**Product**
A robot-shaped cabinet on castors for reception desks, clinics and showrooms. It is an empty shell: dealers fit their own screen, loudspeakers and computer. Staff push it into place and plug it in. It has no drive, and its head and arms stay still.

**Why**
Dealers want a friendly figure that visitors walk up to, and don't want to build a body themselves.

**Goals**
- 300 a year, at a middle price; cost matters, but it must look finished.
- Gloss white and blue, with no screw heads in view from the front.
- Dealers fit and change their equipment with hand tools.

**Size and mass**
- Height up to 1,250 mm; screen centre 850 to 1,050 mm above the floor.
- Base and castors stay within a 550 mm circle, whichever way the castors point.
- Up to 18 kg without the dealer's equipment.

**Must take**
- Screen module 226 x 177 x 9 mm, visible area 211 x 159 mm.
- Two 50 mm loudspeakers facing sideways; 2 kg in the head in all.
- Computer up to 196 x 180 mm and 5 kg, VESA 75 or 100.
- External 12 V, 60 W adapter with a 5.5 x 2.5 mm plug; no mains inside. The head draws 14 W, the computer 30 W.

**Loads and surroundings**
- A visitor leans on the head or an arm: 200 N down.
- A foot on the base: 200 N.
- A knock on the chest, back or arm: 100 N.
- Fully equipped, with wheels blocked, it stands at a 10 degree tilt in any direction.
- Indoors, 10 to 35 °C, in changing humidity.

**Our means**
A small assembly and finishing shop, with regular suppliers for machining, castings, plastics, sheet metal, extrusions, electronics, upholstery and standard hardware.

---

**What the brief comes down to**

Three demands pull against each other: a screen near 950 mm, a small base and a light cabinet. Stability therefore comes first, then a load path from head to floor, then the skin.

**Staying upright**

1. **Put the weight in a steel disc.** The base plate is 5 mm S235, 416 mm across, and weighs about π × 0.208² × 0.005 × 7,850 = 5.3 kg. The frame above it is aluminium. In steel at the same sizes it would weigh 2.9 times as much, and higher up.

2. **Put the castors at the plate's rim.** Eight twin-wheel castors with 75 mm wheels stand on a circle. Each stem is 189.5 mm from the centre, which leaves 18.5 mm of plate for its weld nut. Neighbours are 145 mm apart and sweep 62.1 mm each, so they swing freely. The trail is only 20 mm, so when the wheels swing inward the tipping line is still 189.5 × cos 22.5° − 20 = 155 mm out. A 35 mm trail would bring it in to 140 mm, and four castors on a square to 134 − 20 = 114 mm.

3. **Leave out ballast.** At 16.2 kg, the least I expect, the cabinet rights itself with 16.2 × 9.81 × 0.155 = 24.6 N m. A second disc would raise that to 32.7 N m, but the mass would pass 20 kg. I keep the 18 kg limit and accept a cabinet that mustn't be leaned on sideways. Visitors will lean all the same, so at its place a bracket must tie the frame to desk, wall or floor. That need is missed: the bracket's hold on the frame, its way through the skin and its fixings have to be worked out for the 100 N of the brief's knock, held steadily against the head.

**Carrying a lean from the head to the floor**

4. **Use an inner frame.** A shell that carries itself would save parts. But the flanks need openings of 258 x 585 mm for assembly, which leave rims only about 30 mm deep in front and behind. Plastic under lasting load would creep there. Two 20 x 40 aluminium sections, 640 mm long, stand 208 mm apart instead. One central post would block the way of the leads into the neck.

5. **Fold the shoulder plate.** It spans the uprights in 3 mm aluminium with 20 mm lips. Flat, it would sag 200 × 208³ / (48 × 70,000 × 261) = 2 mm under 200 N at mid-span, even without the neck's hole; folded, it sags less than 0.1 mm.

6. **Make the neck a pipe.** A 48 x 2 tube is welded into two 5 mm flanges. Its 44 mm bore passes video and USB plugs. The head's floor is clamped between the upper flange and a 2 mm nut plate.

7. **Support the base cover under the foot.** A rolled steel hoop, 318 mm across and 76 mm high, bears the cover just inside the edge of its flat top. Four posts clamp the cover and the torso's floor.

**A skin without visible screws**

8. **Mould the torso in one piece.** Two formed halves would put a seam across the white rims, to be filled by hand on every cabinet. Rotational moulding gives a hollow body with a 4 mm wall from one tool, which suits 300 a year. The router then cuts its openings. The material is PP. Nylon moulds well too, but 0.5 % of swelling over 630 mm is 3 mm, and the ring under the head has only about 1 mm. PP needs flame treatment and primer before paint, and a special acrylic adhesive for the collar.

9. **Hang each side as a unit.** Panel, rail and arm are screwed together from inside on the bench. Two M5 bolts, reached through the back, hold each side to its upright. The panel's edge laps the torso's rebate by 6 mm and sits 0.5 mm off its floor, so a push bears on the torso.

10. **Fasten the face from behind.** Screws in the hood's front would show, and screws inside a closed head can't be reached. Four 8 mm stays, 167.5 mm long, carry the joint to pockets at the back of the head. Each ends 0.5 mm short of its washer, so the screw clamps the head and not just the stay.

**Room for the dealer's equipment**

11. **Screen.** It lies on ribs inside the hood. Two steel clamps press it through foam, squeezed from 3 to 2 mm.

12. **Computer.** It is screwed to a carrier on the bench. Both pass through a 230 x 248 mm opening with 17 mm to spare each side. The carrier hangs on two pins while four screws go in. Six slots in the hatch let air through.

13. **Power.** Current runs from the inlet through a 5 A fuse and the main switch to a small board, with a resettable fuse for each outlet. The loads take 1.2 + 2.5 = 3.7 A of the 5 A. The supply climbs beside the computer; the head's lead passes over the tray and through the neck to a socket. Clips on the tray hold these leads and park the computer's plug.

14. **Loudspeakers.** The ears' 60 mm openings are too wide to hold 50 mm loudspeakers, so a 2 mm aluminium plate spans each from inside. It has a 45 mm hole and four slots for M3 screws. These are to come in a bag, with nuts and with 9 mm washers that grip a rim without holes; the bag isn't in the model yet. With the hood off, two screws free the plate through the face opening, and the loudspeaker is fitted on the bench.

**How the pieces are made**

- Hood, collar and head halves: injection moulded ABS, because they need bosses, ribs or a waisted shape. The hood has a straight pull; the collar needs two side cheeks.
- Panels, arms, hatch and base cover: vacuum formed ABS. They are open shells with draft, and their tools are cheap.
- Brackets, tray, carrier, rails and plates: laser-cut sheet, folded where stiffness or a second face is needed.
- Uprights and posts: sawn stock, drilled; the aluminium ones are tapped.
- Bought: castors, inserts, clinch nuts, pins, connectors, switch and screws.

**Order of assembly**

1. Weld the nuts and hoop to the plate, coat it, and drive in the pins. Bolt on the uprights and posts.
2. Lower the base cover, then the torso with its two stays. Screw down the floor and fit the castors.
3. Slide the shoulder plate in through a flank, screw it down through the neck opening, and bond on the collar.
4. Screw a plate into each ear, cement the head halves round the nut plate, bolt on the neck, lower both, and screw the neck from below.
5. Fit the tray and socket plate, then the two sides.
6. Slide in the hood; fit plugs, carrier and hatch.

For service, four nuts free the hatch, four screws the hood, and two bolts each side. Castors unscrew from below.

**Check against the brief**

The model below still lacks the bracket, the low grip and the loudspeakers' bag of screws. All three must be in before release.

- Height 1,100 mm, screen centre 954 mm: met.
- Circle: a wheel's rounded corner reaches 62.1 mm from the swivel's axis, so 189.5 + 62.1 = 251.6 mm, or 503 mm across: met.
- Mass: estimated at 17.3 kg, perhaps only 16.2, still without grip and bracket: to be weighed.
- Tilt: the centre of mass is estimated at 407 mm when fully equipped. 155 / 407 gives 21 degrees, about 20 with its offset: met on estimate, to be tested.
- Lean on the head: the worst place is the lower corner of the face opening. I estimate 18 MPa against a yield near 42: to be tested on the first head.
- Lean on an arm: the shoulder's top ends 186 mm out, so at worst 200 × (0.186 − 0.155) = 6.2 N m against 24.6. It stays upright on the estimated mass: to be tested, like its strength.
- Foot on the base, at its rim 212 mm out: 200 × (0.212 − 0.155) = 11.4 N m. Even the empty cabinet holds it with 24.6: met on the estimated mass. On four castors, and 1.1 kg lighter, it would tip: 200 × 0.098 = 19.6 N m against 15.1 × 9.81 × 0.114 = 16.9. The cover's stress is estimated at up to 14 MPa: to be tested.
- Knocks of 100 N: held steadily against an arm's shoulder, 638 mm up, one gives 63.8 N m against 24.6 empty or 35.3 equipped. With its wheels blocked the cabinet tips: missed until the bracket holds it. Its strength is to be tested with blows.
- Screen, computer and adapter: met in size and power; carrying the 2 kg and 5 kg is to be tested. Loudspeakers: met by the plates in the ears, once the bag is added.
- Temperature: 13 K of warming lengthens the torso about 0.8 mm more than the frame. The ring has about 1.2 mm upward, which about 19 K would use up, and the computer's 30 W isn't in this sum. How warm the torso gets in a room at 35 °C, with the hatch's six slots, has to be worked out: to be tested.
- Humidity: PP takes up only about 0.03 % of water, at most 0.2 mm over 630 mm. That adds to the 0.8 mm, so it belongs in the same test.
- Hidden screws: met, as all lie behind, inside or below. Colours: white and blue are met, but the paint's gloss has yet to be specified. Hand tools: met for the screen, the computer and the loudspeakers.
- 300 a year: the processes suit it. Price: not costed; tools, pieces and labour have to be priced before release.

**Weak spots I accept or must cure**

- With its wheels blocked, the empty cabinet tips at 24.6 / 0.945 = 26 N pushed level on the head. Staff must push low and cross sills slowly. The back must get a low grip for this, and that need is missed: its height has to be worked out from the sills and the staff's reach, and its fixing for someone who lifts the cabinet by it.
- The castors have no brakes, so only the bracket keeps the cabinet in place.
- The torso lifts off the frame only when the head, sides, tray and shoulder plate have been taken out, so replacing it is slow.

design.py (build123d, millimetres) builds the pieces and their assembly, and ends with product, the parts list, where each made piece names the folder of its shop programs. Its other words: bodies: what moves as one, the first standing still; joins: how the copies of a body hold; joints: a tree, each at 0 in the pose drawn; holds_by: the pair that keeps a setting, or hand, or load; flexible: thin and springy; rolls: how it runs on the floor; cables: drawn only; order: each copy with the way it comes from, and how far; show: about six seconds of the product at work; along: threaded on before the wire is fixed; carries: the load of its use; yearly: how many are made in a year; spec: the ratings, loads, sizes and flows of such a product. Part 1 of 2:

FILE: design.py
"""Reception robot shell: a robot-shaped plastic cabinet on an inner frame and eight twin-wheel castors. It faces -x."""
import math
from functools import cache

from build123d import *


HEIGHT, TORSO_H, TORSO_W, OVER_ARMS = 1100, 630, 330, 400
WALL = 3  # formed and moulded shells
SKIRT = 8  # a formed sheet runs this far past its trim line
BOND = 0.1  # bond line of parts that bed on each other
PLAY = 0.5  # between shells that pass each other
SPRING_WASHER = {4: (4.1, 7.6, 0.9), 5: (5.1, 9.2, 1.2), 6: (6.1, 11.8, 1.6), 10: (10.2, 18.1, 2.2)}  # DIN 127 B: bore, outside, thickness
THICK_WASHER, PLAIN_WASHER = (4.3, 12, 1.6), (4.3, 9, 0.8)  # DIN 7349 and ISO 7089, M4

# Castors
CASTOR_AT, PLATE_Z, TRAIL = 134, 100, 20  # four on a square at the rim of the base plate and four midway on the same circle, with a short trail for a wide stance
WHEEL_D, WHEEL_W, CASTOR_W, HUB_D, HUB_T, AXLE_D = 75, 17.5, 58, 56, 2.5, 8
STEM_D, STEM_L, STEM_HEX, STEM_SEAT, SWIVEL_PIN = 10, 15, 17, 4, 22  # M10 stem
WELD_NUT_H, PILOT_D, PILOT_H = 8, 12.5, 1.2  # DIN 929 M10: a castor unscrews from below
CASTOR_H = PLATE_Z - SPRING_WASHER[STEM_D][2]
CASTOR_TURNS = {"front left": 190, "rear left": 222, "front right": 0, "rear right": 180, "front": 12, "rear": 170, "left": 100, "right": 260}  # the way each one trails

# Base
PLATE_R, PLATE_T = 208, 5  # steel plate
BASE_R, BASE_Z0, BASE_RIM_Z, BASE_Z1, BASE_FLAT_R = 216, 97, 167, 184, 167
BASE_EDGE, BASE_BLEND, BASE_DRAFT = 8, 40, 3
BASE_RIM_R = BASE_R - (BASE_RIM_Z - BASE_Z0) * math.tan(math.radians(BASE_DRAFT))
BASE_SLOPE = (BASE_Z1 - BASE_RIM_Z) / (BASE_RIM_R - BASE_FLAT_R)
ARC_R0, ARC_R1, ARC_SPAN, ARC_T = 175, 208, 93, 1.2  # black insert on the front of the drum
BASE_POSTS, BASE_POST_D = [(x, y) for x in (-50, 50) for y in (-85, 85)], 16  # the torso's floor and the cover are screwed down on them
HOOP_R, HOOP_T, HOOP_GAP = 159, 2, 2  # a steel hoop on the plate bears the cover's ledge all round
HOOP_TABS, HOOP_TAB, HOOP_HOLE = (30, 150, 210, 330), (7.4, 4), 8  # its tabs: angles, width and height, their holes in the plate
UPRIGHT_HOLE = (46, 26, 5)  # length, width, corner radius

# Torso: one hollow moulding, a crowned section carried round an oval
AXIS_LOW, AXIS_HIGH = 330, 657  # centres of the oval's ends
TORSO_R, CROWN_R, CORNER_R, SIDE_Y, SIDE_LEAN = 168, 1100, 20, 157.5, 5
TORSO_WALL = 4
POOL_R, POOL_RUN_OUT = 153.2, 7  # inside, the melt fills the crest of each rim to this radius
SINK_R, SINK_CROWN, SINK_RUN_OUT = 167, 640, 26  # shoulders and back lie sunk between the rims; the centre of the run-out into the chest lies this much lower
RIM_R, RIM_Y, RIM_WALL, RIM_FALL, RIM_ROUND, RIM_ROOT = 159.5, 141.5, 60, 20, 4.5, 2  # each rim's inner edge: its place, its two slopes and its two radii
FLANK_R, OPENING_R, REBATE_Y = 136, 129, 156  # the flank is SIDE_Y wide at the first radius; from there to its opening it is rebated for the side panel
NECK_HOLE, NECK_HOLE_X = (111, 126), -21  # half axes and centre of the opening under the collar
FOOT_HOLE = (41, 21, 2.5)  # the uprights locate the floor: length, width, corner radius
SEAM = 1  # round the hatch
BELLY_W, BELLY_Z0, BELLY_Z1, BELLY_R, BELLY_SINK = 150, 400, 480, 30, 0.6  # shallow panel that fades out upward
BACK_X = 156  # flat for the hatch and the socket plate
ACCESS_W, ACCESS_Z0, ACCESS_Z1, ACCESS_R = 230, 396, 644, 8
HATCH_W, HATCH_Z0, HATCH_Z1, HATCH_CORNER, HATCH_EDGE, HATCH_DRAFT = 236, 362, 692, 26, 10, 4  # a back pack
SPACER_Y, SPACER_Z, SPACER_L, SPACER_STUD = 88, (382, 660), 40, 8  # the hatch hangs on the studs of four hexagon spacers
VENTS, VENT_L, VENT_W = [z + 12 * k for z in (400, 630) for k in range(3)], 110, 5
SOCKET_Z, SOCKET_PLATE, SOCKET_WINDOW, SOCKET_SCREW_Y = 331, (172, 46), (128, 34, 6), 76

# Side panels and arms
PANEL_T, PANEL_R, PANEL_RIM_Y, FIELD_Y, FIELD_R = 2.5, 135, REBATE_Y + PLAY, SIDE_Y, 82  # its edge lies in the rebate of the torso's rim
PANEL_BORDER = [(PANEL_R, FIELD_Y + 3, 5.5), (PANEL_R - 17, TORSO_W / 2, 45), (FIELD_R + 16, TORSO_W / 2, 40), (FIELD_R, FIELD_Y, 30)]  # radius, y, blend
ARM_T, COVER_T, COVER_RIM_Y, ARM_DRAFT = 2.5, 2, 176, 4
ARM_IN = COVER_T + BOND  # the blue body lies this far inside the cover's skin
SHOULDER_Z, SHOULDER_R, TIP_Z, TIP_R = 638, 80, 416, 61
ARM_CROWN, ARM_END_R, ARM_END_TURN, ARM_EDGE, ARM_STRAIGHT = 260, 350, 25, 9, (440, 620)
CUFF_Z, CUFF_R = 426, 100  # the cover's lower edge
RAIL_Z, RAIL_L, RAIL_LIP, RAIL_TAB, RAIL_EDGE = 522, 406, 16, 40, 12  # an angle behind each panel: its middle, length, lip, the width of its two tabs, their edge distance
ARM_SCREWS = [RAIL_Z + 74 * k for k in (-1, 0, 1)]  # they clamp the panel between rail and arm

# Neck and head
BIB_Y, BIB_TURNS = 136, (11, 46, 90, 125.5)  # the collar's outline: half width; angles up from the chest at the bib's tip, the ends of its straight sides and the nape
COLLAR_T, COLLAR_EDGE, COLLAR_BED = 2.2, 1.5, 0.3  # its wall, which thins toward the tip of the bib, and its bond line
NECK_ROWS = (  # the collar's section at the front, the sides and the back
    (0.38, 0.08, 0.02),  # share of the way in from its edge over which it lies on the torso
    (89, 113, 89),  # radius of the waist
    (804, 821, 807),  # height of the waist
    (4, 2.5, 9),  # rise from the waist to the line of the flare
)
SWEEP, FLARE = (0.4, 0.8), (0.85, 0.35)  # lengths of the tangents below and above the waist, as shares of the way
NECK_STEP, NECK_SKEW = 6, 25  # degrees from section to section, and by which those at the sides swing toward the bib
PEG_TURN, PEG_Y, PEG_D, PEG_HOLE, PEG_SLOT, PEG_L = 59, 122, 3.4, 4, 7, 7  # two pegs locate it, in a hole and a slot of the shoulders
RING_X, RING_Z, RING_TILT = 11, 831.5, 9  # the cup's rim follows the ball and rises toward the back
RING_HOLE, RING_W, RING_T = (103.5, 118), 4, 2  # half axes inside, width, thickness
HEAD_X, HEAD_Z, BALL_R, BALL_Y, EAR_Y = -7, 945, 152, 174, 161
EAR_X, EAR_D, EAR_NOTCH, EAR_HIGH, EAR_SLIT, EAR_WIDE, SLIT_W = -9, 60, 22, 71, 42, 80, 2.4
EAR_DISH = (53, 46, 1)  # sunk seat round the opening: outer and inner radius, depth
EAR_SEAT_Y, EAR_SCREWS = 145, [(-33, -22), (33, 22)]  # two bosses inside each ear carry a plate for the loudspeaker, clear of the ribs
EAR_PLATE, EAR_BORE, EAR_SLOT = (84, 74), 45, (29.25, 5.5, 3.4)  # its size, its hole, and its slots for M3 screws: radius of their middle, run, width
FLOOR_Z, FLOOR_SEAT, FLOOR_GAP, FLOOR_X, FLOOR_DRAFT = BASE_Z1 + TORSO_H + SEAM, 38, 24.3, (-92, 78), 1
FLOOR_T, FLOOR_CORNER, SEAT_DRAFT, SLOT_FLARE = 3.8, 8, 0.5, 4  # the floor's two edges lie on the neck from wall to wall
MOUTH_Y, MOUTH_UP, MOUTH_DOWN, MOUTH_CORNER = 121, 58, 47, 25  # the ball's opening behind the hood
LIP_T, LIP_H, LIP_ARC, LIP_PLAY = 1.3, 2.5, 170, 0.2  # lap between the halves
RIB_T, RIB_DRAFT, BOSS_DRAFT = 1.5, 0.5, 0.6
RIM_RIBS, RIM_RIB_L = (-35, 0, 35), 14  # heights from the ear; length
WALL_RIBS = [(-62, -18, 897, 138), (26, 60, 928, 146), (-48, -8, 845, 92)]  # x from, x to, z, y of the free edge
FACE_X, HOOD_BACK_X, FACE_EDGE = -137, -10, 7
HOOD_FRONT = (129, 1094, 1046, 855, 827, 14)  # half width, crown, upper corner, lower corner, chin, corner radius
HOOD_BACK = (131, HEIGHT, 1055, 850, 821, 14)
WINDOW_W, WINDOW_H, WINDOW_Z, BEVEL = 211, 159, 954, 6
DISPLAY_W, DISPLAY_H, DISPLAY_T = 226, 177, 9  # the buyer's 10.4 inch 4:3 module
DISPLAY_X, STOP_H, STOP_RISE = FACE_X + BEVEL + WALL + PLAY, 5, 50  # its bezel lies on ribs, its glass clear of the window
BOSS_D, BOSS_RISE, BROW_SCREW_Y, CHIN_SCREW_Y, CLAMP_SCREW_Y = 11, 96, 50, 81, 28
LUG_X, LUG_T, LUG_LAND, LUG_ROOT = -82, 3, 8, 1  # the hood's bosses butt on these webs
STAY_D, STAY_HOLE, STAY_NOSE, STUD_L = 8, 8.2, (1.2, 1), 16  # four stays carry the hood's bosses on to the back of the head
STAY_X, POCKET_W, POCKET_DRAFT = 86, 14, 0.6  # each ends in a pocket there, under a short screw
STAY_SHORT = 0.5  # it stops short of the washer, so that the screw squeezes the head between washer and boss
STAY_L = STAY_X - STAY_SHORT - LUG_X
CLAMP_L, CLAMP_W, CLAMP_LAP, FOAM_W, FOAM_T, FOAM_SQUEEZE = 76, 20, 4, 5, 3, 1  # the display squeezes the foam by a third
CLAMP_X = DISPLAY_X + DISPLAY_T + FOAM_T - FOAM_SQUEEZE

# Frame
SHEET_T, FRAME_T, SHOULDER_T, PLATE_CORNER, SHEET_CORNER = 1.5, 2, 3, 6, 3  # frame and neck are aluminium, which keeps the weight in the base
BEND_R = {FRAME_T: 2, SHOULDER_T: 4}
PROFILE_W, PROFILE_T, PORT_D, PORT_X, PORT_TAP = 40, 20, 5, 10, 18  # 2040 T-slot section, slot 6
SLOT_W, SLOT_LIP, SLOT_ROOM, SLOT_SIDE, SLOT_DEEP = 6.2, 1.6, 10.5, 3.7, 6.1
UPRIGHT_Y = 104  # a straight driver reaches the uprights through the neck and access openings
UPRIGHT_Z0, UPRIGHT_Z1 = PLATE_Z + PLATE_T, 745
FRAME_W = 2 * UPRIGHT_Y + PROFILE_T
SHOULDER_W, SHOULDER_LIP = 116, 20
PIN_D, PIN_L, PIN_CROWN, PIN_Y = 5, 12, 0.6, 5.5  # the plain ends of two grooved pins in the base plate slip into the core of each upright
FLANGE, FLANGE_T, TUBE_D, TUBE_T, TUBE_HOLE = (152, 76, 8), 5, 48, 2, 48.3  # neck spacer; its open bore of 44 passes any video plug
FLANGE_Z0, FLANGE_Z1 = UPRIGHT_Z1 + SHOULDER_T, FLOOR_Z - FLANGE_T
TUBE_Z0, TUBE_Z1 = UPRIGHT_Z1 - 2, FLOOR_Z + 8  # the tube's ends are pilots for the shoulder plate and the head
FLANGE_REACH, HEAD_SCREW_Y, NECK_SCREW_X = 52, 30, 12  # the flanges lie crosswise, so that a driver from below passes the lower one
HEAD_SCREWS = [(sx * FLANGE_REACH, sy * HEAD_SCREW_Y) for sx in (-1, 1) for sy in (-1, 1)]
NECK_SCREWS = [(sx * NECK_SCREW_X, sy * FLANGE_REACH) for sx in (-1, 1) for sy in (-1, 1)]
NECK_PIN = (HEAD_SCREW_Y, FLANGE_REACH)  # clocks the neck by a free hole of its lower flange
HEAD_PLATE, SOCKET_TAB, HEAD_SOCKET_Z = (124, 2 * FLOOR_SEAT), (24, 31, FLOOR_SEAT + 4), 20  # the socket's tab: width, height, y of its inner face
BRACKET_W, BRACKET_X, BRACKET_SLOPE, BRACKET_EDGE = 22, (31, 40, 62), 40, 12  # two stays from the shoulder plate to the back wall: x of the foot's end, screw and knee

# Tray and electrics
TRAY_Z, TRAY_W, TRAY_H, TRAY_LIP, TRAY_SCREW_Z = RAIL_Z, 248, 258, 14, 111
VESA_Z, BOARD_Z = 500, 622  # a computer of 196 x 180 is screwed to its carrier on the bench; both go straight in through the access opening, under the board
CARRIER, CARRIER_WAIST, CARRIER_ARM, CARRIER_VENT = (196, 201), 124, 26, 64  # width and height, width of its web, height of its arms, air hole
CARRIER_SCREW_AT, CARRIER_PIN_Y = (87, 94.5), 73  # its four screws and two pins lie clear of the computer, in sight of the hatch
CARRIER_NOTCH = (128, 12)  # width and depth of the gap in its top edge, round the board and its leads
PILOT_PIN_L, PILOT_PIN_HOLE = 12, 5.3  # the carrier hangs on the pins while its screws go in
TRAY_WINDOW = (150, 124, 10)  # clears the heads of the computer's screws
BOLT_Z = [TRAY_Z + k * TRAY_SCREW_Z for k in (0, -1, 1)]  # cross holes in the uprights: the middle bolts hold the tray, the others tray and side rails
BOARD, BOARD_CORNER, BOARD_HOLES, STANDOFF_L = (80, 50, 1.6), 3, (70, 28), 8
HEADERS = {"J1": (-20, -17, 3), "J2": (-20, 17, 2), "J3": (0, 17, 2)}  # supply, head, computer: place and poles; the supply's plug fits no outlet
CLIP_AT, CLIP_W, CLIP_BASE, DC_PLUG_D, DC_PLUG_L = (76, BOARD_Z), 16, 2, 10, 28  # the computer's lead is parked in a clip
WIRE_D, RISER_Y, RISER_CLIP_Z, LEAD_CLIP_Y = 2.2, -113, (440, 580), -70  # 18 AWG; the supply climbs beside the computer, and a clip grips each pair by its plug
LOOM_X, LOOM_Z = 70, (360, 672)  # where the leads pass under and over the tray
VH_PITCH, VH_BASE, VH_PLUG, VH_HOLE, VH_TAIL = 3.96, 3.2, 13.3, 1.7, 3.7  # JST VH

# Screw posts, sawn from ABS rod and bonded into seats that are routed in the arms
ROD_D, SEAT_D, SEAT_DEEP, LEAD_IN = 18, 18.2, 0.6, 0.4
INSERT_D, INSERT_L, INSERT_HOLE = 5.6, 8, 10.5  # the hole for an M4 heat-set insert of 6.3 over its knurl
INSERT_BITE = 0.08  # the knurl melts 0.35 a side into the wall; only its root is drawn
TAP_DEEP = 12  # M4 in the ends of the base posts, hood stays and hatch spacers
ARM_SEAT_Y = OVER_ARMS / 2 - ARM_IN - ARM_T + SEAT_DEEP
BASE_POST_L = BASE_Z1 - WALL - UPRIGHT_Z0
POST_L = ARM_SEAT_Y - BOND - FIELD_Y
HATCH_X = BACK_X + THICK_WASHER[2] + SPACER_L + WALL

# Holes for screws, press-in nuts and panel parts
CLEAR = {4: 4.5, 5: 5.5, 6: 6.6}
SHELL_HOLE = 5.5  # wide on the M4 screws of the torso, which are tightened to 0.5 N m
CLINCH = {4: (5.4, 7.9), 5: (6.4, 8.7)}  # hole, body
STANDOFF_HOLE, JACK_HOLE, SWITCH_HOLE, USB_HOLE, POWDER_ROOM = 4.2, 12.2, 20, 22.2, 0.2
SWITCH_KEY = (2, 0.9)  # width and height of the rib that keeps the switch from turning
SWITCH_Y, FUSE_Y, JACK_Y, USB_Y = -46, -16, 10, 42

UP = (Align.CENTER, Align.CENTER, Align.MIN)
DOWN = (Align.CENTER, Align.CENTER, Align.MAX)
FROM_AXIS = (Align.MIN, Align.CENTER)
FAR = 1200


def tan(degrees):
    return math.tan(math.radians(degrees))


def outline(*corners):
    """A face through (x, y) or (x, y, corner radius)."""
    with BuildSketch(mode=Mode.PRIVATE) as sketch:
        with BuildLine():
            Polyline(*[c[:2] for c in corners], close=True)
        make_face()
        for x, y, radius in (c for c in corners if len(c) == 3):
            fillet(sketch.vertices().sort_by_distance((x, y, 0))[0], radius)
    return sketch.face()


def oval(a, b):
    """Four arcs that follow an ellipse with the half axes a along x and b, the longer one, along y."""
    chord = math.hypot(a, b)
    small, large = (chord - b + a) * chord / (2 * b), (chord + b - a) * chord / (2 * a)
    turn = math.degrees(math.atan2(b - small, large - a))
    with BuildSketch(mode=Mode.PRIVATE) as sketch:
        with BuildLine():
            for s, start in ((1, 0), (-1, 180)):
                CenterArc((s * (a - large), 0), large, start - turn, 2 * turn)
                CenterArc((0, s * (b - small)), small, start + turn, 180 - 2 * turn)
        make_face()
    return sketch.face()


def half_oval(section, side):
    """A section carried round the rear (1) or front (-1) half of the torso's oval."""
    face = section.rotate(Axis.Z, 0 if side > 0 else 180)
    with BuildPart() as half:
        add(Solid.extrude(Pos(0, 0, AXIS_LOW) * face, (0, 0, AXIS_HIGH - AXIS_LOW)))
        revolve(Pos(0, 0, AXIS_HIGH) * face, Axis((0, 0, AXIS_HIGH), (0, -side, 0)), 90)
        revolve(Pos(0, 0, AXIS_LOW) * face, Axis((0, 0, AXIS_LOW), (0, side, 0)), 90)
    return half.part


def on_back(x):
    """A sketch plane across the robot whose coordinates are y and z."""
    return Plane.YZ.offset(x)


def block_seats(floor, places, way):
    """Flat round pockets that place the screw blocks; they open along (1) or against (-1) the normal of their floor."""
    with BuildPart(mode=Mode.PRIVATE) as seats:
        with BuildSketch(floor):
            with Locations(*places):
                Circle(SEAT_D / 2)
        extrude(amount=way * WALL)
    return seats.part


# ---------------------------------------------------------------- base


def cone_z(r):
    return BASE_Z1 - (r - BASE_FLAT_R) * BASE_SLOPE


@cache
def base_body(depth):
    """The drum, depth under its skin."""
    foot = BASE_Z0 - SKIRT - 2 * WALL
    half = [(BASE_R + (BASE_Z0 - foot) * tan(BASE_DRAFT), foot), (BASE_RIM_R, BASE_RIM_Z, BASE_EDGE), (BASE_FLAT_R, BASE_Z1, BASE_BLEND)]
    with BuildPart() as drum:
        with BuildSketch(Plane.XZ):
            add(outline(*half, *[(-c[0], *c[1:]) for c in half[::-1]]))
            if depth:
                offset(amount=-depth)
            with Locations((0, BASE_Z0 - SKIRT)):
                Rectangle(FAR, FAR, align=Align.MIN, mode=Mode.INTERSECT)
        revolve(axis=Axis.Z)
    return drum.part


def make_base_cover():
    with BuildPart() as cover:
        add(base_body(0))
        add(base_body(WALL), mode=Mode.SUBTRACT)
        split(bisect_by=Plane.XY.offset(BASE_Z0))
        with BuildSketch(Plane.XY.offset(BASE_Z1)):
            with Locations((0, -UPRIGHT_Y), (0, UPRIGHT_Y)):
                RectangleRounded(*UPRIGHT_HOLE)
            with Locations(*BASE_POSTS):
                Circle(CLEAR[4] / 2)
        extrude(amount=2 * WALL, both=True, mode=Mode.SUBTRACT)
    return cover.part


def make_arc_insert():
    rise = ARC_T * math.hypot(1, BASE_SLOPE)
    with BuildPart() as arc:
        with BuildSketch(Plane.XZ.rotated((0, 0, 180 - ARC_SPAN / 2))):
            z0, z1 = cone_z(ARC_R0) + BOND, cone_z(ARC_R1) + BOND
            add(outline((ARC_R0, z0), (ARC_R1, z1), (ARC_R1, z1 + rise), (ARC_R0, z0 + rise)))
        revolve(axis=Axis.Z, revolution_arc=ARC_SPAN)
    return arc.part


def base_plate_holes():
    return [*[(sx * CASTOR_AT, sy * CASTOR_AT, PILOT_D + 0.1) for sx, sy in CASTOR_XY.values()],
            *[(x, y, CLEAR[6]) for x in (-PORT_X, PORT_X) for y in (-UPRIGHT_Y, UPRIGHT_Y)],
            *[(x, y, CLEAR[4]) for x, y in BASE_POSTS],
            *[(*tuple(Vector(HOOP_R - HOOP_T / 2, 0).rotate(Axis.Z, turn))[:2], HOOP_HOLE) for turn in HOOP_TABS]]


def plate(face, thickness, holes):
    with BuildPart() as sheet:
        with BuildSketch():
            add(face)
            for x, y, d in holes:
                with Locations((x, y)):
                    Circle(d / 2, mode=Mode.SUBTRACT)
        extrude(amount=thickness)
    return sheet.part


FOOT_PINS = [(0, y + s * PIN_Y) for y in (-UPRIGHT_Y, UPRIGHT_Y) for s in (-1, 1)]


def make_base_plate():
    return plate(Circle(PLATE_R), PLATE_T, base_plate_holes() + [(x, y, PIN_D) for x, y in FOOT_PINS])


def make_base_hoop():
    """A rolled strip that stands on the base plate; its tabs are plug welded from below."""
    with BuildPart() as hoop:
        Cylinder(HOOP_R, BASE_POST_L, align=UP)
        with Locations(*[Rot(0, 0, turn) * Pos(HOOP_R, 0) for turn in HOOP_TABS]):
            Box(4 * HOOP_T, *HOOP_TAB, align=DOWN)
        Cylinder(HOOP_R, FAR, mode=Mode.INTERSECT)
        Cylinder(HOOP_R - HOOP_T, FAR, mode=Mode.SUBTRACT)
        with Locations((HOOP_R, 0)):
            Box(4 * HOOP_T, HOOP_GAP, FAR, mode=Mode.SUBTRACT)
    return hoop.part


# ---------------------------------------------------------------- torso


@cache
def barrel(depth):
    """The crowned section carried round the oval, depth under its skin."""
    side = SIDE_Y + FLANK_R * tan(SIDE_LEAN) - depth * math.hypot(1, tan(SIDE_LEAN))
    tip = side - 2 * TORSO_R * tan(SIDE_LEAN)
    with BuildSketch() as section:
        with Locations(Location((TORSO_R - CROWN_R, 0), 180)):
            Circle(CROWN_R - depth)
        add(outline((0, -side), (2 * TORSO_R, -tip), (2 * TORSO_R, tip), (0, side)), mode=Mode.INTERSECT)
        fillet(section.vertices().group_by(Axis.X)[-1], CORNER_R - depth)
    with BuildPart() as solid:
        with BuildSketch(Plane.XY.offset(AXIS_LOW)):
            add(section.face())
            mirror(about=Plane.YZ)
        extrude(amount=AXIS_HIGH - AXIS_LOW)
        for z, way in ((AXIS_HIGH, -1), (AXIS_LOW, 1)):
            revolve(Pos(0, 0, z) * section.face(), Axis((0, 0, z), (0, way, 0)), 180)
    return solid.part


@cache
def belly():
    """The shallow panel that is sunk into the chest."""
    with BuildPart() as panel:
        with BuildSketch(on_back(-TORSO_R / 2)):
            y = BELLY_W / 2
            add(outline((-y, BELLY_Z0, BELLY_R), (y, BELLY_Z0, BELLY_R), (y, BELLY_Z1), (-y, BELLY_Z1)))
        extrude(amount=-TORSO_R)
        lean = math.degrees(BELLY_SINK / (BELLY_Z1 + 10 - BELLY_Z0))
        add(barrel(0).rotate(Axis((-TORSO_R, 0, BELLY_Z1 + 10), (0, -1, 0)), lean), mode=Mode.SUBTRACT)
    return panel.part


def over_shoulders(section, run_out):
    """A section carried up the back and over the crest, whence it rises out of the chest."""
    with BuildPart(mode=Mode.PRIVATE) as band:
        add(half_oval(section, 1))
        revolve(Location((0, 0, AXIS_HIGH), (0, -90, 0)) * section, Axis((0, 0, AXIS_HIGH - run_out), (0, -1, 0)), 50)
    return band.part


def between_rims(depth):
    """The sunk field that leaves a raised rim on each side, from the chest over the shoulders and down the back."""
    reach = CORNER_R
    half = [(RIM_R - reach, RIM_Y - reach / tan(RIM_WALL)), (RIM_R, RIM_Y, RIM_ROUND), (RIM_R - reach * tan(RIM_FALL), RIM_Y + reach), (RIM_R + reach, RIM_Y + reach)]
    with BuildSketch() as section:
        add(outline(*[(c[0], -c[1], *c[2:]) for c in half], *half[::-1]))
        with Locations(Location((SINK_R - SINK_CROWN, 0), 180)):
            Circle(SINK_CROWN, mode=Mode.SUBTRACT)
        fillet(section.vertices().group_by(Axis.X)[0], RIM_ROOT)
        if depth:
            offset(amount=depth)
    return over_shoulders(section.face(), SINK_RUN_OUT)


def rim_pool(side):
    """The melt that gathers under the crest of a rim."""
    with BuildSketch(mode=Mode.PRIVATE) as section:
        with Locations((POOL_R, side * RIM_Y)):
            Rectangle(TORSO_WALL, 2 * TORSO_WALL, align=FROM_AXIS)
    return over_shoulders(section.face(), POOL_RUN_OUT)


@cache
def torso_body(depth):
    """The torso as it leaves its mould, depth under its skin."""
    with BuildPart() as body:
        add(barrel(depth))
        add(between_rims(depth), mode=Mode.SUBTRACT)
        add([rim_pool(side) for side in (-1, 1)] if depth else belly(), mode=Mode.SUBTRACT)
        with Locations((BACK_X - depth, 0, AXIS_LOW)):
            Box(FAR, 2 * OPENING_R, FAR, align=(*FROM_AXIS, Align.CENTER), mode=Mode.SUBTRACT)
        split(bisect_by=Plane.XY.offset(BASE_Z1 + depth))
    return body.part


def side_oval(radius):
    """The torso's outline from the side at this radius, in x and z."""
    with BuildSketch(mode=Mode.PRIVATE) as sketch:
        with Locations((0, (AXIS_LOW + AXIS_HIGH) / 2)):
            SlotCenterToCenter(AXIS_HIGH - AXIS_LOW, 2 * radius, rotation=90)
    return sketch.face()


def on_shoulders(turn, y, lift=0):
    """The point at y, at this angle up from the chest, and lift above the torso's skin."""
    sine, cosine = math.sin(math.radians(turn)), math.cos(math.radians(turn))
    chest, field = (r - crown + math.sqrt((crown + lift) ** 2 - y**2) for r, crown in ((TORSO_R, CROWN_R), (SINK_R, SINK_CROWN)))
    if turn < 90:
        field = math.sqrt((field + SINK_RUN_OUT) ** 2 - (SINK_RUN_OUT * cosine) ** 2) - SINK_RUN_OUT * sine
    return Vector(0, y, AXIS_HIGH) + Vector(-cosine, 0, sine) * min(chest, field)


PEGS = [on_shoulders(PEG_TURN, s * PEG_Y) for s in (-1, 1)]
HATCH_STUDS = [(y, z) for z in SPACER_Z for y in (-SPACER_Y, SPACER_Y)]
SOCKET_SCREWS = [(y, SOCKET_Z) for y in (-SOCKET_SCREW_Y, SOCKET_SCREW_Y)]


def make_torso():
    with BuildPart() as torso:
        add(torso_body(0))
        add(torso_body(TORSO_WALL), mode=Mode.SUBTRACT)
        for radius, floor in ((OPENING_R, RIM_Y), (FLANK_R, REBATE_Y)):
            with BuildSketch(Plane.XZ.offset(floor), Plane.XZ.rotated((0, 0, 180)).offset(floor)):
                add(side_oval(radius))
            extrude(amount=TORSO_R, mode=Mode.SUBTRACT)
        with BuildSketch(on_back(BACK_X)):
            with Locations((0, (ACCESS_Z0 + ACCESS_Z1) / 2)):
                RectangleRounded(ACCESS_W, ACCESS_Z1 - ACCESS_Z0, ACCESS_R)
            with Locations((0, SOCKET_Z)):
                RectangleRounded(*SOCKET_WINDOW)
            with Locations(*HATCH_STUDS, *SOCKET_SCREWS):
                Circle(SHELL_HOLE / 2)
        extrude(amount=2 * TORSO_WALL, both=True, mode=Mode.SUBTRACT)
        with BuildSketch(Plane.XY.offset(UPRIGHT_Z1)):
            add(Pos(NECK_HOLE_X, 0) * oval(*NECK_HOLE))
            with Locations((PEGS[0].X, -PEG_Y)):
                Circle(PEG_HOLE / 2)
            with Locations((PEGS[1].X, PEG_Y)):
                SlotCenterToCenter(PEG_SLOT, PEG_HOLE, rotation=90)
        extrude(amount=TORSO_R, mode=Mode.SUBTRACT)
        with BuildSketch(Plane.XY.offset(BASE_Z1)):
            with Locations((0, -UPRIGHT_Y), (0, UPRIGHT_Y)):
                RectangleRounded(*FOOT_HOLE)
            with Locations(*BASE_POSTS):
                Circle(SHELL_HOLE / 2)
        extrude(amount=2 * TORSO_WALL, both=True, mode=Mode.SUBTRACT)
    return torso.part


@cache
def hatch_body(depth):
    grow = SKIRT * tan(HATCH_DRAFT) - depth
    with BuildPart() as tub:
        with BuildSketch(on_back(BACK_X - SKIRT)):
            with Locations((0, (HATCH_Z0 + HATCH_Z1) / 2)):
                RectangleRounded(HATCH_W + 2 * grow, HATCH_Z1 - HATCH_Z0 + 2 * grow, HATCH_CORNER + grow)
        extrude(amount=HATCH_X - depth - BACK_X + SKIRT, taper=HATCH_DRAFT)
        fillet(tub.faces().sort_by(Axis.X)[-1].edges(), HATCH_EDGE - depth)
    return tub.part


def make_hatch():
    with BuildPart() as hatch:
        add(hatch_body(0))
        add(hatch_body(WALL), mode=Mode.SUBTRACT)
        split(bisect_by=on_back(BACK_X + SEAM))
        with BuildSketch(on_back(HATCH_X)):
            with Locations(*HATCH_STUDS):
                Circle(CLEAR[4] / 2)
            with Locations(*[(0, z) for z in VENTS]):
                SlotOverall(VENT_L, VENT_W)
        extrude(amount=2 * WALL, both=True, mode=Mode.SUBTRACT)
    return hatch.part


# ---------------------------------------------------------------- side panels and arms (drawn on the +y side)


@cache
def panel_body(depth):
    """A sunk field inside a rolled border."""
    foot = PANEL_RIM_Y - SKIRT - 2 * PANEL_T
    with BuildSketch() as section:
        add(outline((-FIELD_R, foot), (PANEL_R + 1, foot), *PANEL_BORDER, (-FIELD_R, FIELD_Y)))
        if depth:
            offset(amount=-depth)
        with Locations((0, PANEL_RIM_Y - SKIRT)):
            Rectangle(FAR, FAR, align=Align.MIN, mode=Mode.INTERSECT)
    with BuildPart() as panel:
        add(half_oval(section.face(), 1))
        mirror(about=Plane.YZ)
    return panel.part


def on_side(y):
    """A sketch plane along the robot whose coordinates are x and z; its normal is -y."""
    return Plane.XZ.offset(-y)


def make_side_panel():
    with BuildPart() as panel:
        add(panel_body(0))
        add(panel_body(PANEL_T), mode=Mode.SUBTRACT)
        with BuildSketch(on_side(PANEL_RIM_Y)):
            add(side_oval(TORSO_R))
            add(side_oval((FIELD_R + PANEL_R) / 2), mode=Mode.SUBTRACT)
        extrude(amount=2 * SKIRT, mode=Mode.SUBTRACT)
        with BuildSketch(on_side(FIELD_Y)):
            with Locations(*[(0, z) for z in ARM_SCREWS]):
                Circle(CLEAR[4] / 2)
        extrude(amount=2 * PANEL_T, both=True, mode=Mode.SUBTRACT)
    return panel.part


@cache
def arm_shape(depth):
    """A tapering paddle with a crowned face that falls away toward shoulder and tip."""
    top, (z0, z1) = OVER_ARMS / 2, ARM_STRAIGHT
    with BuildSketch() as crown_section:
        with Locations((0, top - ARM_CROWN)):
            Circle(ARM_CROWN - depth)
        with Locations((0, FIELD_Y - 5 * SKIRT)):
            Rectangle(3 * SHOULDER_R, FAR, align=(Align.CENTER, Align.MIN), mode=Mode.INTERSECT)
    face = crown_section.face()
    with BuildPart() as crown:
        add(Solid.extrude(Pos(0, 0, z0) * face, (0, 0, z1 - z0)))
        revolve(Pos(0, 0, z1) * face, Axis((0, top - ARM_END_R, z1), (1, 0, 0)), ARM_END_TURN)
        revolve(Pos(0, 0, z0) * face, Axis((0, top - ARM_END_R, z0), (-1, 0, 0)), ARM_END_TURN)
    lean = math.degrees(math.asin((SHOULDER_R - TIP_R) / (SHOULDER_Z - TIP_Z)))
    with BuildPart() as arm:
        with BuildSketch(on_side(FIELD_Y - SKIRT)):
            with BuildLine():
                grow = SKIRT * tan(ARM_DRAFT) - depth
                shoulder = CenterArc((0, SHOULDER_Z), SHOULDER_R + grow, -lean, 180 + 2 * lean)
                tip = CenterArc((0, TIP_Z), TIP_R + grow, 180 + lean, 180 - 2 * lean)
                Line(shoulder @ 1, tip @ 0)
                Line(tip @ 1, shoulder @ 0)
            make_face()
        extrude(amount=top - FIELD_Y + 2 * SKIRT, dir=(0, 1, 0))
        draft(arm.faces().filter_by(lambda f: abs(f.normal_at().Y) < 0.1), Plane((0, FIELD_Y - SKIRT, 0), z_dir=(0, 1, 0)), ARM_DRAFT)
        add(crown.part, mode=Mode.INTERSECT)
        flanks = arm.faces().filter_by(lambda f: 0 < f.normal_at().Y < 0.2)
        fillet([e for f in flanks for e in f.edges() if e.bounding_box().min.Y > COVER_RIM_Y], ARM_EDGE - depth)
    return arm.part


def make_arm_body():
    with BuildPart() as arm:
        add(arm_shape(ARM_IN))
        add(arm_shape(ARM_IN + ARM_T), mode=Mode.SUBTRACT)
        split(bisect_by=on_side(FIELD_Y + PLAY), keep=Keep.BOTTOM)
        add(block_seats(on_side(ARM_SEAT_Y), [(0, z) for z in ARM_SCREWS], 1), mode=Mode.SUBTRACT)
    return arm.part


def make_arm_cover():
    with BuildPart() as cover:
        add(arm_shape(0))
        add(arm_shape(COVER_T), mode=Mode.SUBTRACT)
        split(bisect_by=on_side(COVER_RIM_Y), keep=Keep.BOTTOM)
        with BuildSketch(on_side(OVER_ARMS)):
            with Locations((0, CUFF_Z + CUFF_R / 2)):
                Rectangle(FAR, FAR, align=(Align.CENTER, Align.MAX))
            with Locations((0, CUFF_Z + CUFF_R)):
                Circle(CUFF_R, mode=Mode.SUBTRACT)
        extrude(amount=OVER_ARMS, mode=Mode.SUBTRACT)
    return cover.part


# ---------------------------------------------------------------- collar and head

CUP_RIM = Location((RING_X, 0, RING_Z), (0, -RING_TILT, 0))


def boss(length, cored):
    """A moulded boss for a heat-set insert, with its tip at z = 0."""
    with BuildPart(mode=Mode.PRIVATE) as part:
        Cone(BOSS_D / 2, BOSS_D / 2 + length * tan(BOSS_DRAFT), length, align=UP)
        Cone(INSERT_D / 2, INSERT_D / 2 - length * tan(BOSS_DRAFT), cored, align=UP, mode=Mode.SUBTRACT)
        Cylinder(INSERT_D / 2, INSERT_L, align=UP, mode=Mode.SUBTRACT)
        Cone(INSERT_D / 2 + LEAD_IN, INSERT_D / 2 - LEAD_IN, 2 * LEAD_IN, align=UP, mode=Mode.SUBTRACT)
    return part.part


@cache
def bib_edge():
    """Half of the collar's outline, unrolled at the rims' radius, from the nape to the tip of the bib."""
    tip, front, rear, nape = (math.radians(turn) * RIM_R for turn in BIB_TURNS)
    with BuildLine(mode=Mode.PRIVATE):
        back = EllipticalCenterArc((rear, 0), nape - rear, BIB_Y, start_angle=0, arc_size=90)
        bib = EllipticalCenterArc((front, 0), front - tip, BIB_Y, start_angle=90, arc_size=90)
        side = Line(back @ 1, bib @ 0)
    return Wire([back.edge(), side.edge(), bib.edge()])


def neck_sizes(x):
    """The collar's sizes, blended from the front (-1) by the sides (0) to the back (1)."""
    return [mid + (back - front) / 2 * x + ((back + front) / 2 - mid) * x**2 for front, mid, back in NECK_ROWS]


def collar_section(turn):
    """The wall, this far round from the nape: it lies on the torso, sweeps up into the waist, and flares to the ring."""
    side, share = (1, turn / 180) if turn <= 180 else (-1, 2 - turn / 180)
    out = Vector(1, 0).rotate(Axis.Z, turn + NECK_SKEW * math.sin(math.radians(turn)))
    land, radius, z, rise = neck_sizes(out.X)
    thinning = (COLLAR_T - COLLAR_EDGE) * land / NECK_ROWS[0][0]

    def on_land(k, depth):
        edge, left, lift = bib_edge() @ share, 1 - k * land, 0 if depth else COLLAR_T - thinning * (1 - k) ** 2
        return on_shoulders(90 + (math.degrees(edge.X / RIM_R) - 90) * left, side * edge.Y * left * (1 + lift / SINK_CROWN), COLLAR_BED + lift)

    with BuildLine(mode=Mode.PRIVATE) as section:
        rims = [(CUP_RIM * Pos((RING_HOLE[0] + lip) * out.X, (RING_HOLE[1] + lip) * out.Y)).position for lip in (RING_W - PLAY, 0)]
        for depth, rim in zip((0, COLLAR_T), rims):
            foot, waist = on_land(1, depth), out * (radius - depth) + Vector(0, 0, z)
            Spline(on_land(0, depth), on_land(0.5, depth), foot)
            leave = foot + (foot - on_land(0.98, depth)).normalized() * SWEEP[0] * math.hypot(foot.X - waist.X, foot.Y - waist.Y)
            Bezier(foot, leave, waist - Vector(0, 0, SWEEP[1] * (z - leave.Z)), waist)
            knee = waist + Vector(0, 0, rise + depth / 3)
            Bezier(waist, waist + (knee - waist) * FLARE[0], knee + (rim - knee) * FLARE[1], rim)
        Line(on_land(0, 0), on_land(0, COLLAR_T))
        Line(*rims)
    return section.wire()


def collar_peg(place):
    """It ends within the collar's wall."""
    normal = (on_shoulders(PEG_TURN + 1, place.Y) - place).cross(on_shoulders(PEG_TURN, place.Y + 1) - place)
    with BuildPart(mode=Mode.PRIVATE) as peg:
        with Locations(place):
            Cone(PEG_D / 2 - PEG_L * tan(1), PEG_D / 2 + PEG_L * tan(1), 2 * PEG_L)
        chamfer(peg.edges().sort_by(Axis.Z)[0], LEAD_IN)
        split(bisect_by=Plane(place, z_dir=normal).offset(COLLAR_T / 2), keep=Keep.BOTTOM)
    return peg.part


@cache
def collar_wall():
    sections = [collar_section(turn) for turn in range(0, 360, NECK_STEP)]
    return Solid(Shell.make_loft([*sections, sections[0]]))


def make_collar():
    with BuildPart() as collar:
        add(collar_wall())
        add([collar_peg(place) for place in PEGS])
    return collar.part


def ring_outline():
    return oval(*[half + RING_W for half in RING_HOLE])


def make_neck_ring():
    return plate(ring_outline() - oval(*RING_HOLE), RING_T, [])


@cache
def ball(depth):
    """The head's ball, flattened at the ears."""
    with BuildPart() as solid:
        with BuildSketch(Plane((HEAD_X, 0, HEAD_Z), x_dir=(-1, 0, 0), z_dir=(0, 0, -1))):
            Ellipse(BALL_R - depth, BALL_Y - depth)
            Rectangle(FAR, 2 * (EAR_Y - depth), align=FROM_AXIS, mode=Mode.INTERSECT)
        revolve(axis=Axis((HEAD_X, 0, HEAD_Z), (0, 1, 0)))
    return solid.part


def head_body(depth, side):
    """One half of the ball with its dished ear, cut off at the floor that is bolted to the neck."""
    seat = FLOOR_Z + (FLOOR_T if depth else (FLOOR_SEAT - FLOOR_GAP) * tan(SEAT_DRAFT))
    floor = [(0, seat - FLOOR_SEAT * tan(SEAT_DRAFT)), (side * FLOOR_SEAT, seat), (side * BALL_Y, seat + (BALL_Y - FLOOR_SEAT) * tan(FLOOR_DRAFT))]
    with BuildPart() as half:
        add(ball(depth))
        with BuildSketch(Plane.YZ):
            add(outline(*floor, (side * BALL_Y, HEIGHT), (0, HEIGHT)))
        extrude(amount=2 * BALL_R, both=True, mode=Mode.INTERSECT)
        with Locations(Plane((EAR_X, side * (EAR_Y - depth), HEAD_Z), z_dir=(0, -side, 0))):
            Cone(*EAR_DISH, align=UP, mode=Mode.SUBTRACT)
        add(screw_pockets(depth, side), mode=Mode.SUBTRACT)
    return half.part


def wedge(x0, x1, z0, z1, y0, y1, draft_angle):
    """A block that is x0 to x1 by z0 to z1 at y0, and grows by its draft toward y1."""
    grow = abs(y1 - y0) * tan(draft_angle)
    ends = [on_side(y) * outline((x0 - g, z0 - g), (x1 + g, z0 - g), (x1 + g, z1 + g), (x0 - g, z1 + g)) for y, g in ((y0, 0), (y1, grow))]
    return Solid.make_loft([f.outer_wire() for f in ends], ruled=True)


HOOD_SCREWS = [(s * y, WINDOW_Z + z) for s in (-1, 1) for y, z in ((CHIN_SCREW_Y, -BOSS_RISE), (BROW_SCREW_Y, BOSS_RISE))]
CLAMP_SCREWS = [(y, WINDOW_Z + z) for y in (-CLAMP_SCREW_Y, CLAMP_SCREW_Y) for z in (-BOSS_RISE, BOSS_RISE)]


def screw_pockets(depth, side):
    """Flat seats for the hood's screws in the back of the ball, which run out toward the ear."""
    half = POCKET_W / 2 + depth
    return [wedge(STAY_X - depth, BALL_R, z - half, z + half, y - side * half, side * BALL_Y, POCKET_DRAFT) for y, z in HOOD_SCREWS if y * side > 0]


def head_openings(side):
    """The face opening, the cable way and screw slots in the floor, and the notched ear opening."""
    sectors = []
    for y, turn in ((-side, -1.5), (side * MOUTH_Y, 2)):
        rays = [(HEAD_X - 2 * BALL_R * math.cos(a), HEAD_Z + 2 * BALL_R * math.sin(a)) for a in (math.radians(MOUTH_UP), -math.radians(MOUTH_DOWN))]
        shift = -MOUTH_Y * tan(turn)
        sectors.append((on_side(y) * outline((HEAD_X + shift, HEAD_Z), *[(x + shift, z) for x, z in rays])).outer_wire())
    with BuildPart() as mouth:
        add(Solid.make_loft(sectors, ruled=True))
        fillet(mouth.faces().sort_by(Axis((0, 0, 0), (0, side, 0)))[-1].edges().sort_by(Axis.X)[1:], MOUTH_CORNER)
    with BuildPart() as ear:
        with BuildSketch(on_side(side * EAR_Y)):
            with Locations((EAR_X, HEAD_Z)):
                Circle(EAR_D / 2)
                Rectangle(EAR_NOTCH, EAR_HIGH)
                Rectangle(EAR_WIDE, SLIT_W)
                with GridLocations(0, EAR_HIGH - SLIT_W, 1, 2):
                    Rectangle(EAR_SLIT, SLIT_W)
        extrude(amount=2 * WALL, both=True)
    with BuildPart() as floor:
        with BuildSketch(Plane.XY.offset(FLOOR_Z - WALL)):
            x0, x1 = FLOOR_X
            add(outline((x0, -side), (x1, -side), (x1 - 4, side * FLOOR_GAP, FLOOR_CORNER), (x0 + 4, side * FLOOR_GAP, FLOOR_CORNER)))
            for x, y in HEAD_SCREWS:
                if y * side > 0:
                    with Locations((x, y / 2)):
                        SlotCenterToCenter(abs(y), CLEAR[5], rotation=90)
                        Trapezoid(CLEAR[5] + 2 * abs(y) * tan(SLOT_FLARE), abs(y), 90 - SLOT_FLARE, rotation=90 - 90 * side)
        extrude(amount=6 * WALL)
    return [mouth.part, floor.part, ear.part]


def head_ribs(side):
    """Ribs on the wall and along the rim."""
    def clipped(*block):
        return wedge(*block) & ball(WALL / 2)

    ribs = [clipped(x0, x1, z - RIB_T / 2, z + RIB_T / 2, side * y, side * (EAR_Y - WALL / 2), RIB_DRAFT) for x0, x1, z, y in WALL_RIBS]
    rim = BALL_R * math.sqrt(1 - (MOUTH_Y / BALL_Y) ** 2)
    for rise in RIM_RIBS:
        x = HEAD_X - math.sqrt(rim**2 - rise**2)
        ribs.append(clipped(x - 2, x + RIM_RIB_L, HEAD_Z + rise - RIB_T / 2, HEAD_Z + rise + RIB_T / 2, side * (MOUTH_Y + 0.5), side * (EAR_Y - 2 * WALL), RIB_DRAFT))
    return ribs


def ear_bosses(side):
    """Two bosses on the inside of the ear, for the loudspeaker's plate."""
    reach = EAR_Y - EAR_DISH[2] - EAR_SEAT_Y
    return [Plane((EAR_X + x, side * EAR_SEAT_Y, HEAD_Z + z), z_dir=(0, side, 0)) * boss(reach - WALL / 2, reach - WALL) for x, z in EAR_SCREWS]


def head_lugs(side):
    """The two slotted webs that guide the hood's stays and stop its bosses, left standing when the ball is hollowed."""
    with BuildPart() as lugs:
        for y, z in HOOD_SCREWS:
            if y * side > 0:
                z0, z1 = (z - LUG_LAND, HEIGHT) if z > HEAD_Z else (FLOOR_Z, z + LUG_LAND)
                add(wedge(LUG_X + BOND, LUG_X + LUG_T - BOND, z0, z1, y - side * (LUG_LAND + 1), side * MOUTH_Y, RIB_DRAFT))
                with BuildSketch(on_back(LUG_X)):
                    with Locations((y / 2, z)):
                        SlotCenterToCenter(abs(y), STAY_HOLE)
                extrude(amount=2 * WALL, both=True, mode=Mode.SUBTRACT)
    return lugs.part


def lap(play):
    """The lip that stands on the left half; with play, its groove in the right half."""
    with BuildPart() as ring:
        with BuildSketch(Plane((HEAD_X, 0, HEAD_Z), x_dir=(-1, 0, 0), z_dir=(0, 0, -1)).rotated((0, MOUTH_UP + 2, 0))):
            inner = BALL_R - WALL
            add(outline((inner - 10 * play, 0), (inner + LIP_T + play, 0), (inner + LIP_T + play - 0.1, LIP_H + play), (inner - 10 * play, LIP_H + play)))
        revolve(axis=Axis((HEAD_X, 0, HEAD_Z), (0, 1, 0)), revolution_arc=LIP_ARC + 5 * play)
    return ring.part


def stay_holes(side):
    """Holes in the floors of the screw pockets, in which the ends of the hood's stays lie."""
    return [Solid.make_cylinder(STAY_HOLE / 2, BALL_R, Plane((STAY_X - WALL - 1, y, z), z_dir=(1, 0, 0))) for y, z in HOOD_SCREWS if y * side > 0]


def head_shell(side):
    lugs = head_lugs(side)
    with BuildPart() as room:
        add(head_body(WALL, side))
        add(lugs, mode=Mode.SUBTRACT)
        wall = room.faces().sort_by(SortBy.AREA)[-1]
        fillet([e for e in wall.edges() if all(abs(v.X - LUG_X) < 2 * LUG_T and abs(v.Y) > FLOOR_SEAT for v in e.vertices())], LUG_ROOT)
    with BuildPart() as shell:
        add(head_body(0, side))
        add(room.part, mode=Mode.SUBTRACT)
        for hollow in [*head_openings(side), *stay_holes(side)]:
            add(hollow - lugs, mode=Mode.SUBTRACT)
        for rib in [*head_ribs(side), *ear_bosses(side)]:
            add(rib)
        add(lap(LIP_PLAY if side > 0 else 0), mode=Mode.SUBTRACT if side > 0 else Mode.ADD)
    return shell.part


def make_left_head_shell():
    return head_shell(-1)


def make_right_head_shell():
    return head_shell(1)


def hood_section(x, depth):
    """Flat cheeks between an arched brow and an arched chin."""
    share = (x - FACE_X) / (HOOD_BACK_X - FACE_X)
    y, crown, z1, z0, chin, corner = (a + share * (b - a) for a, b in zip(HOOD_FRONT, HOOD_BACK))
    with BuildSketch() as section:
        Rectangle(2 * (y - depth), 4 * HEIGHT)
        for apex, edge in ((crown, z1), (chin, z0)):
            radius = (y**2 + (apex - edge) ** 2) / (2 * abs(apex - edge))
            with Locations((0, apex - math.copysign(radius, apex - edge))):
                Circle(radius - depth, mode=Mode.INTERSECT)
        fillet(section.vertices(), corner - depth)
    return on_back(x) * section.face()


@cache
def hood_body(depth):
    with BuildPart() as hood:
        loft([hood_section(FACE_X + depth, depth), hood_section(HOOD_BACK_X + depth, depth)], ruled=True)
        fillet(hood.faces().sort_by(Axis.X)[0].edges(), FACE_EDGE - depth)
        with BuildSketch(on_back(FACE_X + BEVEL + depth)):
            with Locations((0, WINDOW_Z)):
                Rectangle(WINDOW_W + 2 * depth * tan(22.5), WINDOW_H + 2 * depth * tan(22.5))
        extrude(amount=-BEVEL - 1, taper=-45, mode=Mode.SUBTRACT)
        if depth == WALL:
            fillet(hood.faces().sort_by(Axis.X)[0].inner_wires()[0].edges(), WALL)  # behind the bevel
    return hood.part


def hood_bosses():
    """Four reach the head's lugs, and four carry the display clamps."""
    return [Plane((tip, y, z), z_dir=(-1, 0, 0)) * boss(tip - FACE_X - WALL / 2, tip - FACE_X - WALL) for places, tip in ((HOOD_SCREWS, LUG_X), (CLAMP_SCREWS, CLAMP_X)) for y, z in places]

def display_ribs():
    """Eight stepped ribs: the display's bezel lies on the low steps, and the high ones locate its four edges."""
    with BuildPart() as ribs:
        for top, y, z in ((DISPLAY_X, WINDOW_W / 2 + WALL, WINDOW_H / 2 + WALL), (DISPLAY_X + STOP_H, DISPLAY_W / 2 + PLAY, DISPLAY_H / 2 + PLAY)):
            with BuildSketch(on_back(top)):
                for inner, outer, aside, turns in ((y, HOOD_FRONT[0] - 1, STOP_RISE, (0, 180)), (z, BOSS_RISE - BOSS_D / 2 + 1, CLAMP_SCREW_Y, (90, 270))):
                    with Locations(*[Location((0, WINDOW_Z), turn) * Pos(inner, s * aside) for turn in turns for s in (-1, 1)]):
                        Rectangle(outer - inner, RIB_T, align=FROM_AXIS)
            extrude(amount=FACE_X - top, taper=-RIB_DRAFT)
        add(hood_body(WALL / 2), mode=Mode.INTERSECT)
    return ribs.part


def window():
    return Solid.make_box(2 * BEVEL + WALL, WINDOW_W, WINDOW_H, Plane((FACE_X, -WINDOW_W / 2, WINDOW_Z - WINDOW_H / 2)))


def hood_seat():
    """The part of the ball that the hood laps over."""
    return ball(-PLAY).solid().split(on_back(DISPLAY_X + DISPLAY_T - 2))


def make_face_hood():
    with BuildPart() as hood:
        add(hood_body(0))
        add(hood_body(WALL), mode=Mode.SUBTRACT)
        add(window(), mode=Mode.SUBTRACT)
        add(hood_seat(), mode=Mode.SUBTRACT)
        for pillar in hood_bosses():
            add(pillar)
        add(display_ribs())
    return hood.part


def tapped_rod(diameter, length):
    """A length of bar with an M4 hole in each end."""
    with BuildPart(mode=Mode.PRIVATE) as rod:
        Cylinder(diameter / 2, length, align=UP)
        with Locations((0, 0, 0), (0, 0, length - TAP_DEEP)):
            Cylinder(2, TAP_DEEP, align=UP, mode=Mode.SUBTRACT)  # M4
    return rod.part


def make_hood_stay():
    with BuildPart() as stay:
        add(tapped_rod(STAY_D, STAY_L))
        nose = stay.faces().sort_by(Axis.Z)[-1]
        chamfer(nose.outer_wire().edges(), *STAY_NOSE, reference=nose)
    return stay.part


def clamp_holes():
    return [(x, 0, CLEAR[4]) for x in (-CLAMP_SCREW_Y, CLAMP_SCREW_Y)]


def clamp_outline():
    """The strip reaches from its screws to a lap on the display's border."""
    tip = BOSS_RISE - WINDOW_H / 2 - CLAMP_LAP
    return outline((-CLAMP_L / 2, tip - CLAMP_W, 3), (CLAMP_L / 2, tip - CLAMP_W, 3), (CLAMP_L / 2, tip, 3), (-CLAMP_L / 2, tip, 3))


def make_display_clamp():
    return plate(clamp_outline(), SHEET_T, clamp_holes())


def foam_outline():
    return Pos(0, BOSS_RISE - WINDOW_H / 2 - CLAMP_LAP - FOAM_W / 2) * RectangleRounded(CLAMP_L - 6, FOAM_W, 1).face()


def make_clamp_foam():
    return plate(foam_outline(), FOAM_T, [])


def make_ear_plate():
    """It spans the ear's opening and carries the buyer's 50 mm loudspeaker."""
    radius, run, width = EAR_SLOT
    with BuildSketch() as face:
        RectangleRounded(*EAR_PLATE, PLATE_CORNER)
        with Locations(*[Location((0, 0), turn) * Pos(radius, 0) for turn in (45, 135, 225, 315)]):
            SlotCenterToCenter(run, width, mode=Mode.SUBTRACT)
    return plate(face.face(), FRAME_T, [(0, 0, EAR_BORE), *[(x, z, CLEAR[4]) for x, z in EAR_SCREWS]])


# ---------------------------------------------------------------- screw blocks


def post(length):
    """A length of rod with a blind hole for an M4 insert in its face at z = 0."""
    with BuildPart() as rod:
        Cylinder(ROD_D / 2, length, align=UP)
        Cylinder(INSERT_D / 2, INSERT_HOLE, align=UP, mode=Mode.SUBTRACT)
        with Locations((0, 0, INSERT_HOLE)):
            Cone(INSERT_D / 2, 0, INSERT_D / 2 / tan(59), align=UP, mode=Mode.SUBTRACT)
        chamfer(rod.faces().sort_by(Axis.Z)[0].inner_wires()[0].edges(), LEAD_IN)
    return rod.part


def make_base_post():
    return tapped_rod(BASE_POST_D, BASE_POST_L)


def make_post():
    return post(POST_L)


# ---------------------------------------------------------------- frame


def profile_outline():
    """2040 aluminium section with six T-slots."""
    floor = SLOT_ROOM / 2 - (SLOT_DEEP - SLOT_SIDE)
    half = [(SLOT_W / 2, 1), (SLOT_W / 2, -SLOT_LIP), (SLOT_ROOM / 2, -SLOT_LIP), (SLOT_ROOM / 2, -SLOT_SIDE), (floor, -SLOT_DEEP)]
    slot = outline(*half, *[(-x, y) for x, y in half[::-1]])
    with BuildSketch() as section:
        RectangleRounded(PROFILE_W, PROFILE_T, 1.5)
        with Locations(*[Location((x, s * PROFILE_T / 2), 90 - 90 * s) for x in (-PORT_X, PORT_X) for s in (-1, 1)], *[Location((s * PROFILE_W / 2, 0), -90 * s) for s in (-1, 1)]):
            add(slot, mode=Mode.SUBTRACT)
        core = [(6.1, 2.9), (2.7, 6.3), (2.7, 8.2), (-2.7, 8.2), (-2.7, 6.3), (-6.1, 2.9)]
        add(outline(*core, *[(-x, -y) for x, y in core]), mode=Mode.SUBTRACT)
        with Locations((-PORT_X, 0), (PORT_X, 0)):
            Circle(PORT_D / 2, mode=Mode.SUBTRACT)
    return section.face()


def make_upright():
    length = UPRIGHT_Z1 - UPRIGHT_Z0
    with BuildPart() as upright:
        extrude(profile_outline(), length, dir=(0, 0, 1))
        with Locations(*[(x, 0, z) for x in (-PORT_X, PORT_X) for z in (0, length - PORT_TAP)]):
            Cylinder(3, PORT_TAP, align=UP, mode=Mode.SUBTRACT)  # M6
        with Locations(*[Location((0, 0, z - UPRIGHT_Z0), (0, 90, 0)) for z in BOLT_Z]):
            Cylinder(CLEAR[5] / 2, 2 * PROFILE_W, mode=Mode.SUBTRACT)
    return upright.part


BRACKET_BACK = BACK_X - TORSO_WALL - FRAME_T
BRACKET_DROP = (BRACKET_BACK - BRACKET_X[2]) * tan(BRACKET_SLOPE)
BRACKET_EYE = FLANGE_Z0 - SPACER_Z[1]


def make_shell_bracket():
    """A foot on the shoulder plate, a slope, and a leg on the inside of the torso's back wall."""
    (tip, screw_x, knee), t, r, low = BRACKET_X, FRAME_T, BEND_R[FRAME_T], -BRACKET_EYE - BRACKET_EDGE
    with BuildPart() as bracket:
        with BuildSketch(Plane.XZ):
            add(outline((tip, 0), (knee, 0, r), (BRACKET_BACK, -BRACKET_DROP, r), (BRACKET_BACK, low), (BRACKET_BACK + t, low),
                        (BRACKET_BACK + t, t * tan(45 - BRACKET_SLOPE / 2) - BRACKET_DROP, r + t), (knee + t * tan(BRACKET_SLOPE / 2), t, r + t), (tip, t)))
        extrude(amount=BRACKET_W / 2, both=True)
        fillet(bracket.edges().filter_by(Axis.Z).group_by(Axis.X)[0] + bracket.edges().filter_by(Axis.X).group_by(Axis.Z)[0], SHEET_CORNER)
        with Locations((screw_x, 0, 0), Location((BRACKET_BACK, 0, -BRACKET_EYE), (0, 90, 0))):
            Cylinder(SHELL_HOLE / 2, 4 * t, mode=Mode.SUBTRACT)
    return bracket.part


RAIL_FRONT, RAIL_REACH = PROFILE_W / 2 + FRAME_T, FIELD_Y - PANEL_T - UPRIGHT_Y


def rail_holes():
    return [(z - RAIL_Z, 0, CLEAR[4]) for z in ARM_SCREWS]


def rail_edge():
    """The corners of the lip and its two tabs: along the rail, and up from the panel."""
    half = [(RAIL_L / 2, RAIL_LIP), *[(TRAY_SCREW_Z + s * RAIL_TAB / 2, high) for s in (1, -1) for high in (RAIL_LIP, RAIL_REACH + RAIL_EDGE)[::s]]]
    return [*half, *[(-x, high) for x, high in half[::-1]]]


def make_side_rail():
    """An angle that stiffens a side panel and carries it with its arm; its tabs lie on the front of the upright."""
    t, r = FRAME_T, BEND_R[FRAME_T]
    with BuildPart() as rail:
        with BuildSketch(Plane.YZ):
            add(outline((-RAIL_FRONT, 0), (RAIL_FRONT, 0, r + t), (RAIL_FRONT, 2 * RAIL_REACH), (RAIL_FRONT - t, 2 * RAIL_REACH), (RAIL_FRONT - t, t, r), (-RAIL_FRONT, t)))
        extrude(amount=RAIL_L, both=True)
        with BuildSketch(Plane.XZ):
            add(outline((-RAIL_L / 2, -t), (RAIL_L / 2, -t), *[(*corner, SHEET_CORNER) for corner in rail_edge()]))
            with Locations((-TRAY_SCREW_Z, RAIL_REACH), (TRAY_SCREW_Z, RAIL_REACH)):
                Circle(CLINCH[5][0] / 2, mode=Mode.SUBTRACT)
        extrude(amount=PROFILE_W, both=True, mode=Mode.INTERSECT)
        fillet(rail.edges().filter_by(Axis.Z).group_by(Axis.Y)[0], SHEET_CORNER)
        with Locations(*[hole[:2] for hole in rail_holes()]):
            Cylinder(CLEAR[4] / 2, 4 * t, mode=Mode.SUBTRACT)
    return rail.part


def channel(width, length, thickness, lip, holes):
    """A sheet with both long edges folded up; its length lies along x."""
    w, t, r = width / 2, thickness, BEND_R[thickness]
    with BuildPart() as sheet:
        with BuildSketch(Plane.YZ):
            add(outline((-w, lip), (-w, 0, r + t), (w, 0, r + t), (w, lip), (w - t, lip), (w - t, t, r), (t - w, t, r), (t - w, lip)))
        extrude(amount=length / 2, both=True)
        fillet(sheet.edges().filter_by(Axis.Y).group_by(Axis.Z)[-1], SHEET_CORNER)
        for x, y, d in holes:
            with Locations((x, y)):
                Cylinder(d / 2, t, align=UP, mode=Mode.SUBTRACT)
    return sheet.part


BRACKET_SCREWS = [(BRACKET_X[1], s * SPACER_Y) for s in (-1, 1)]
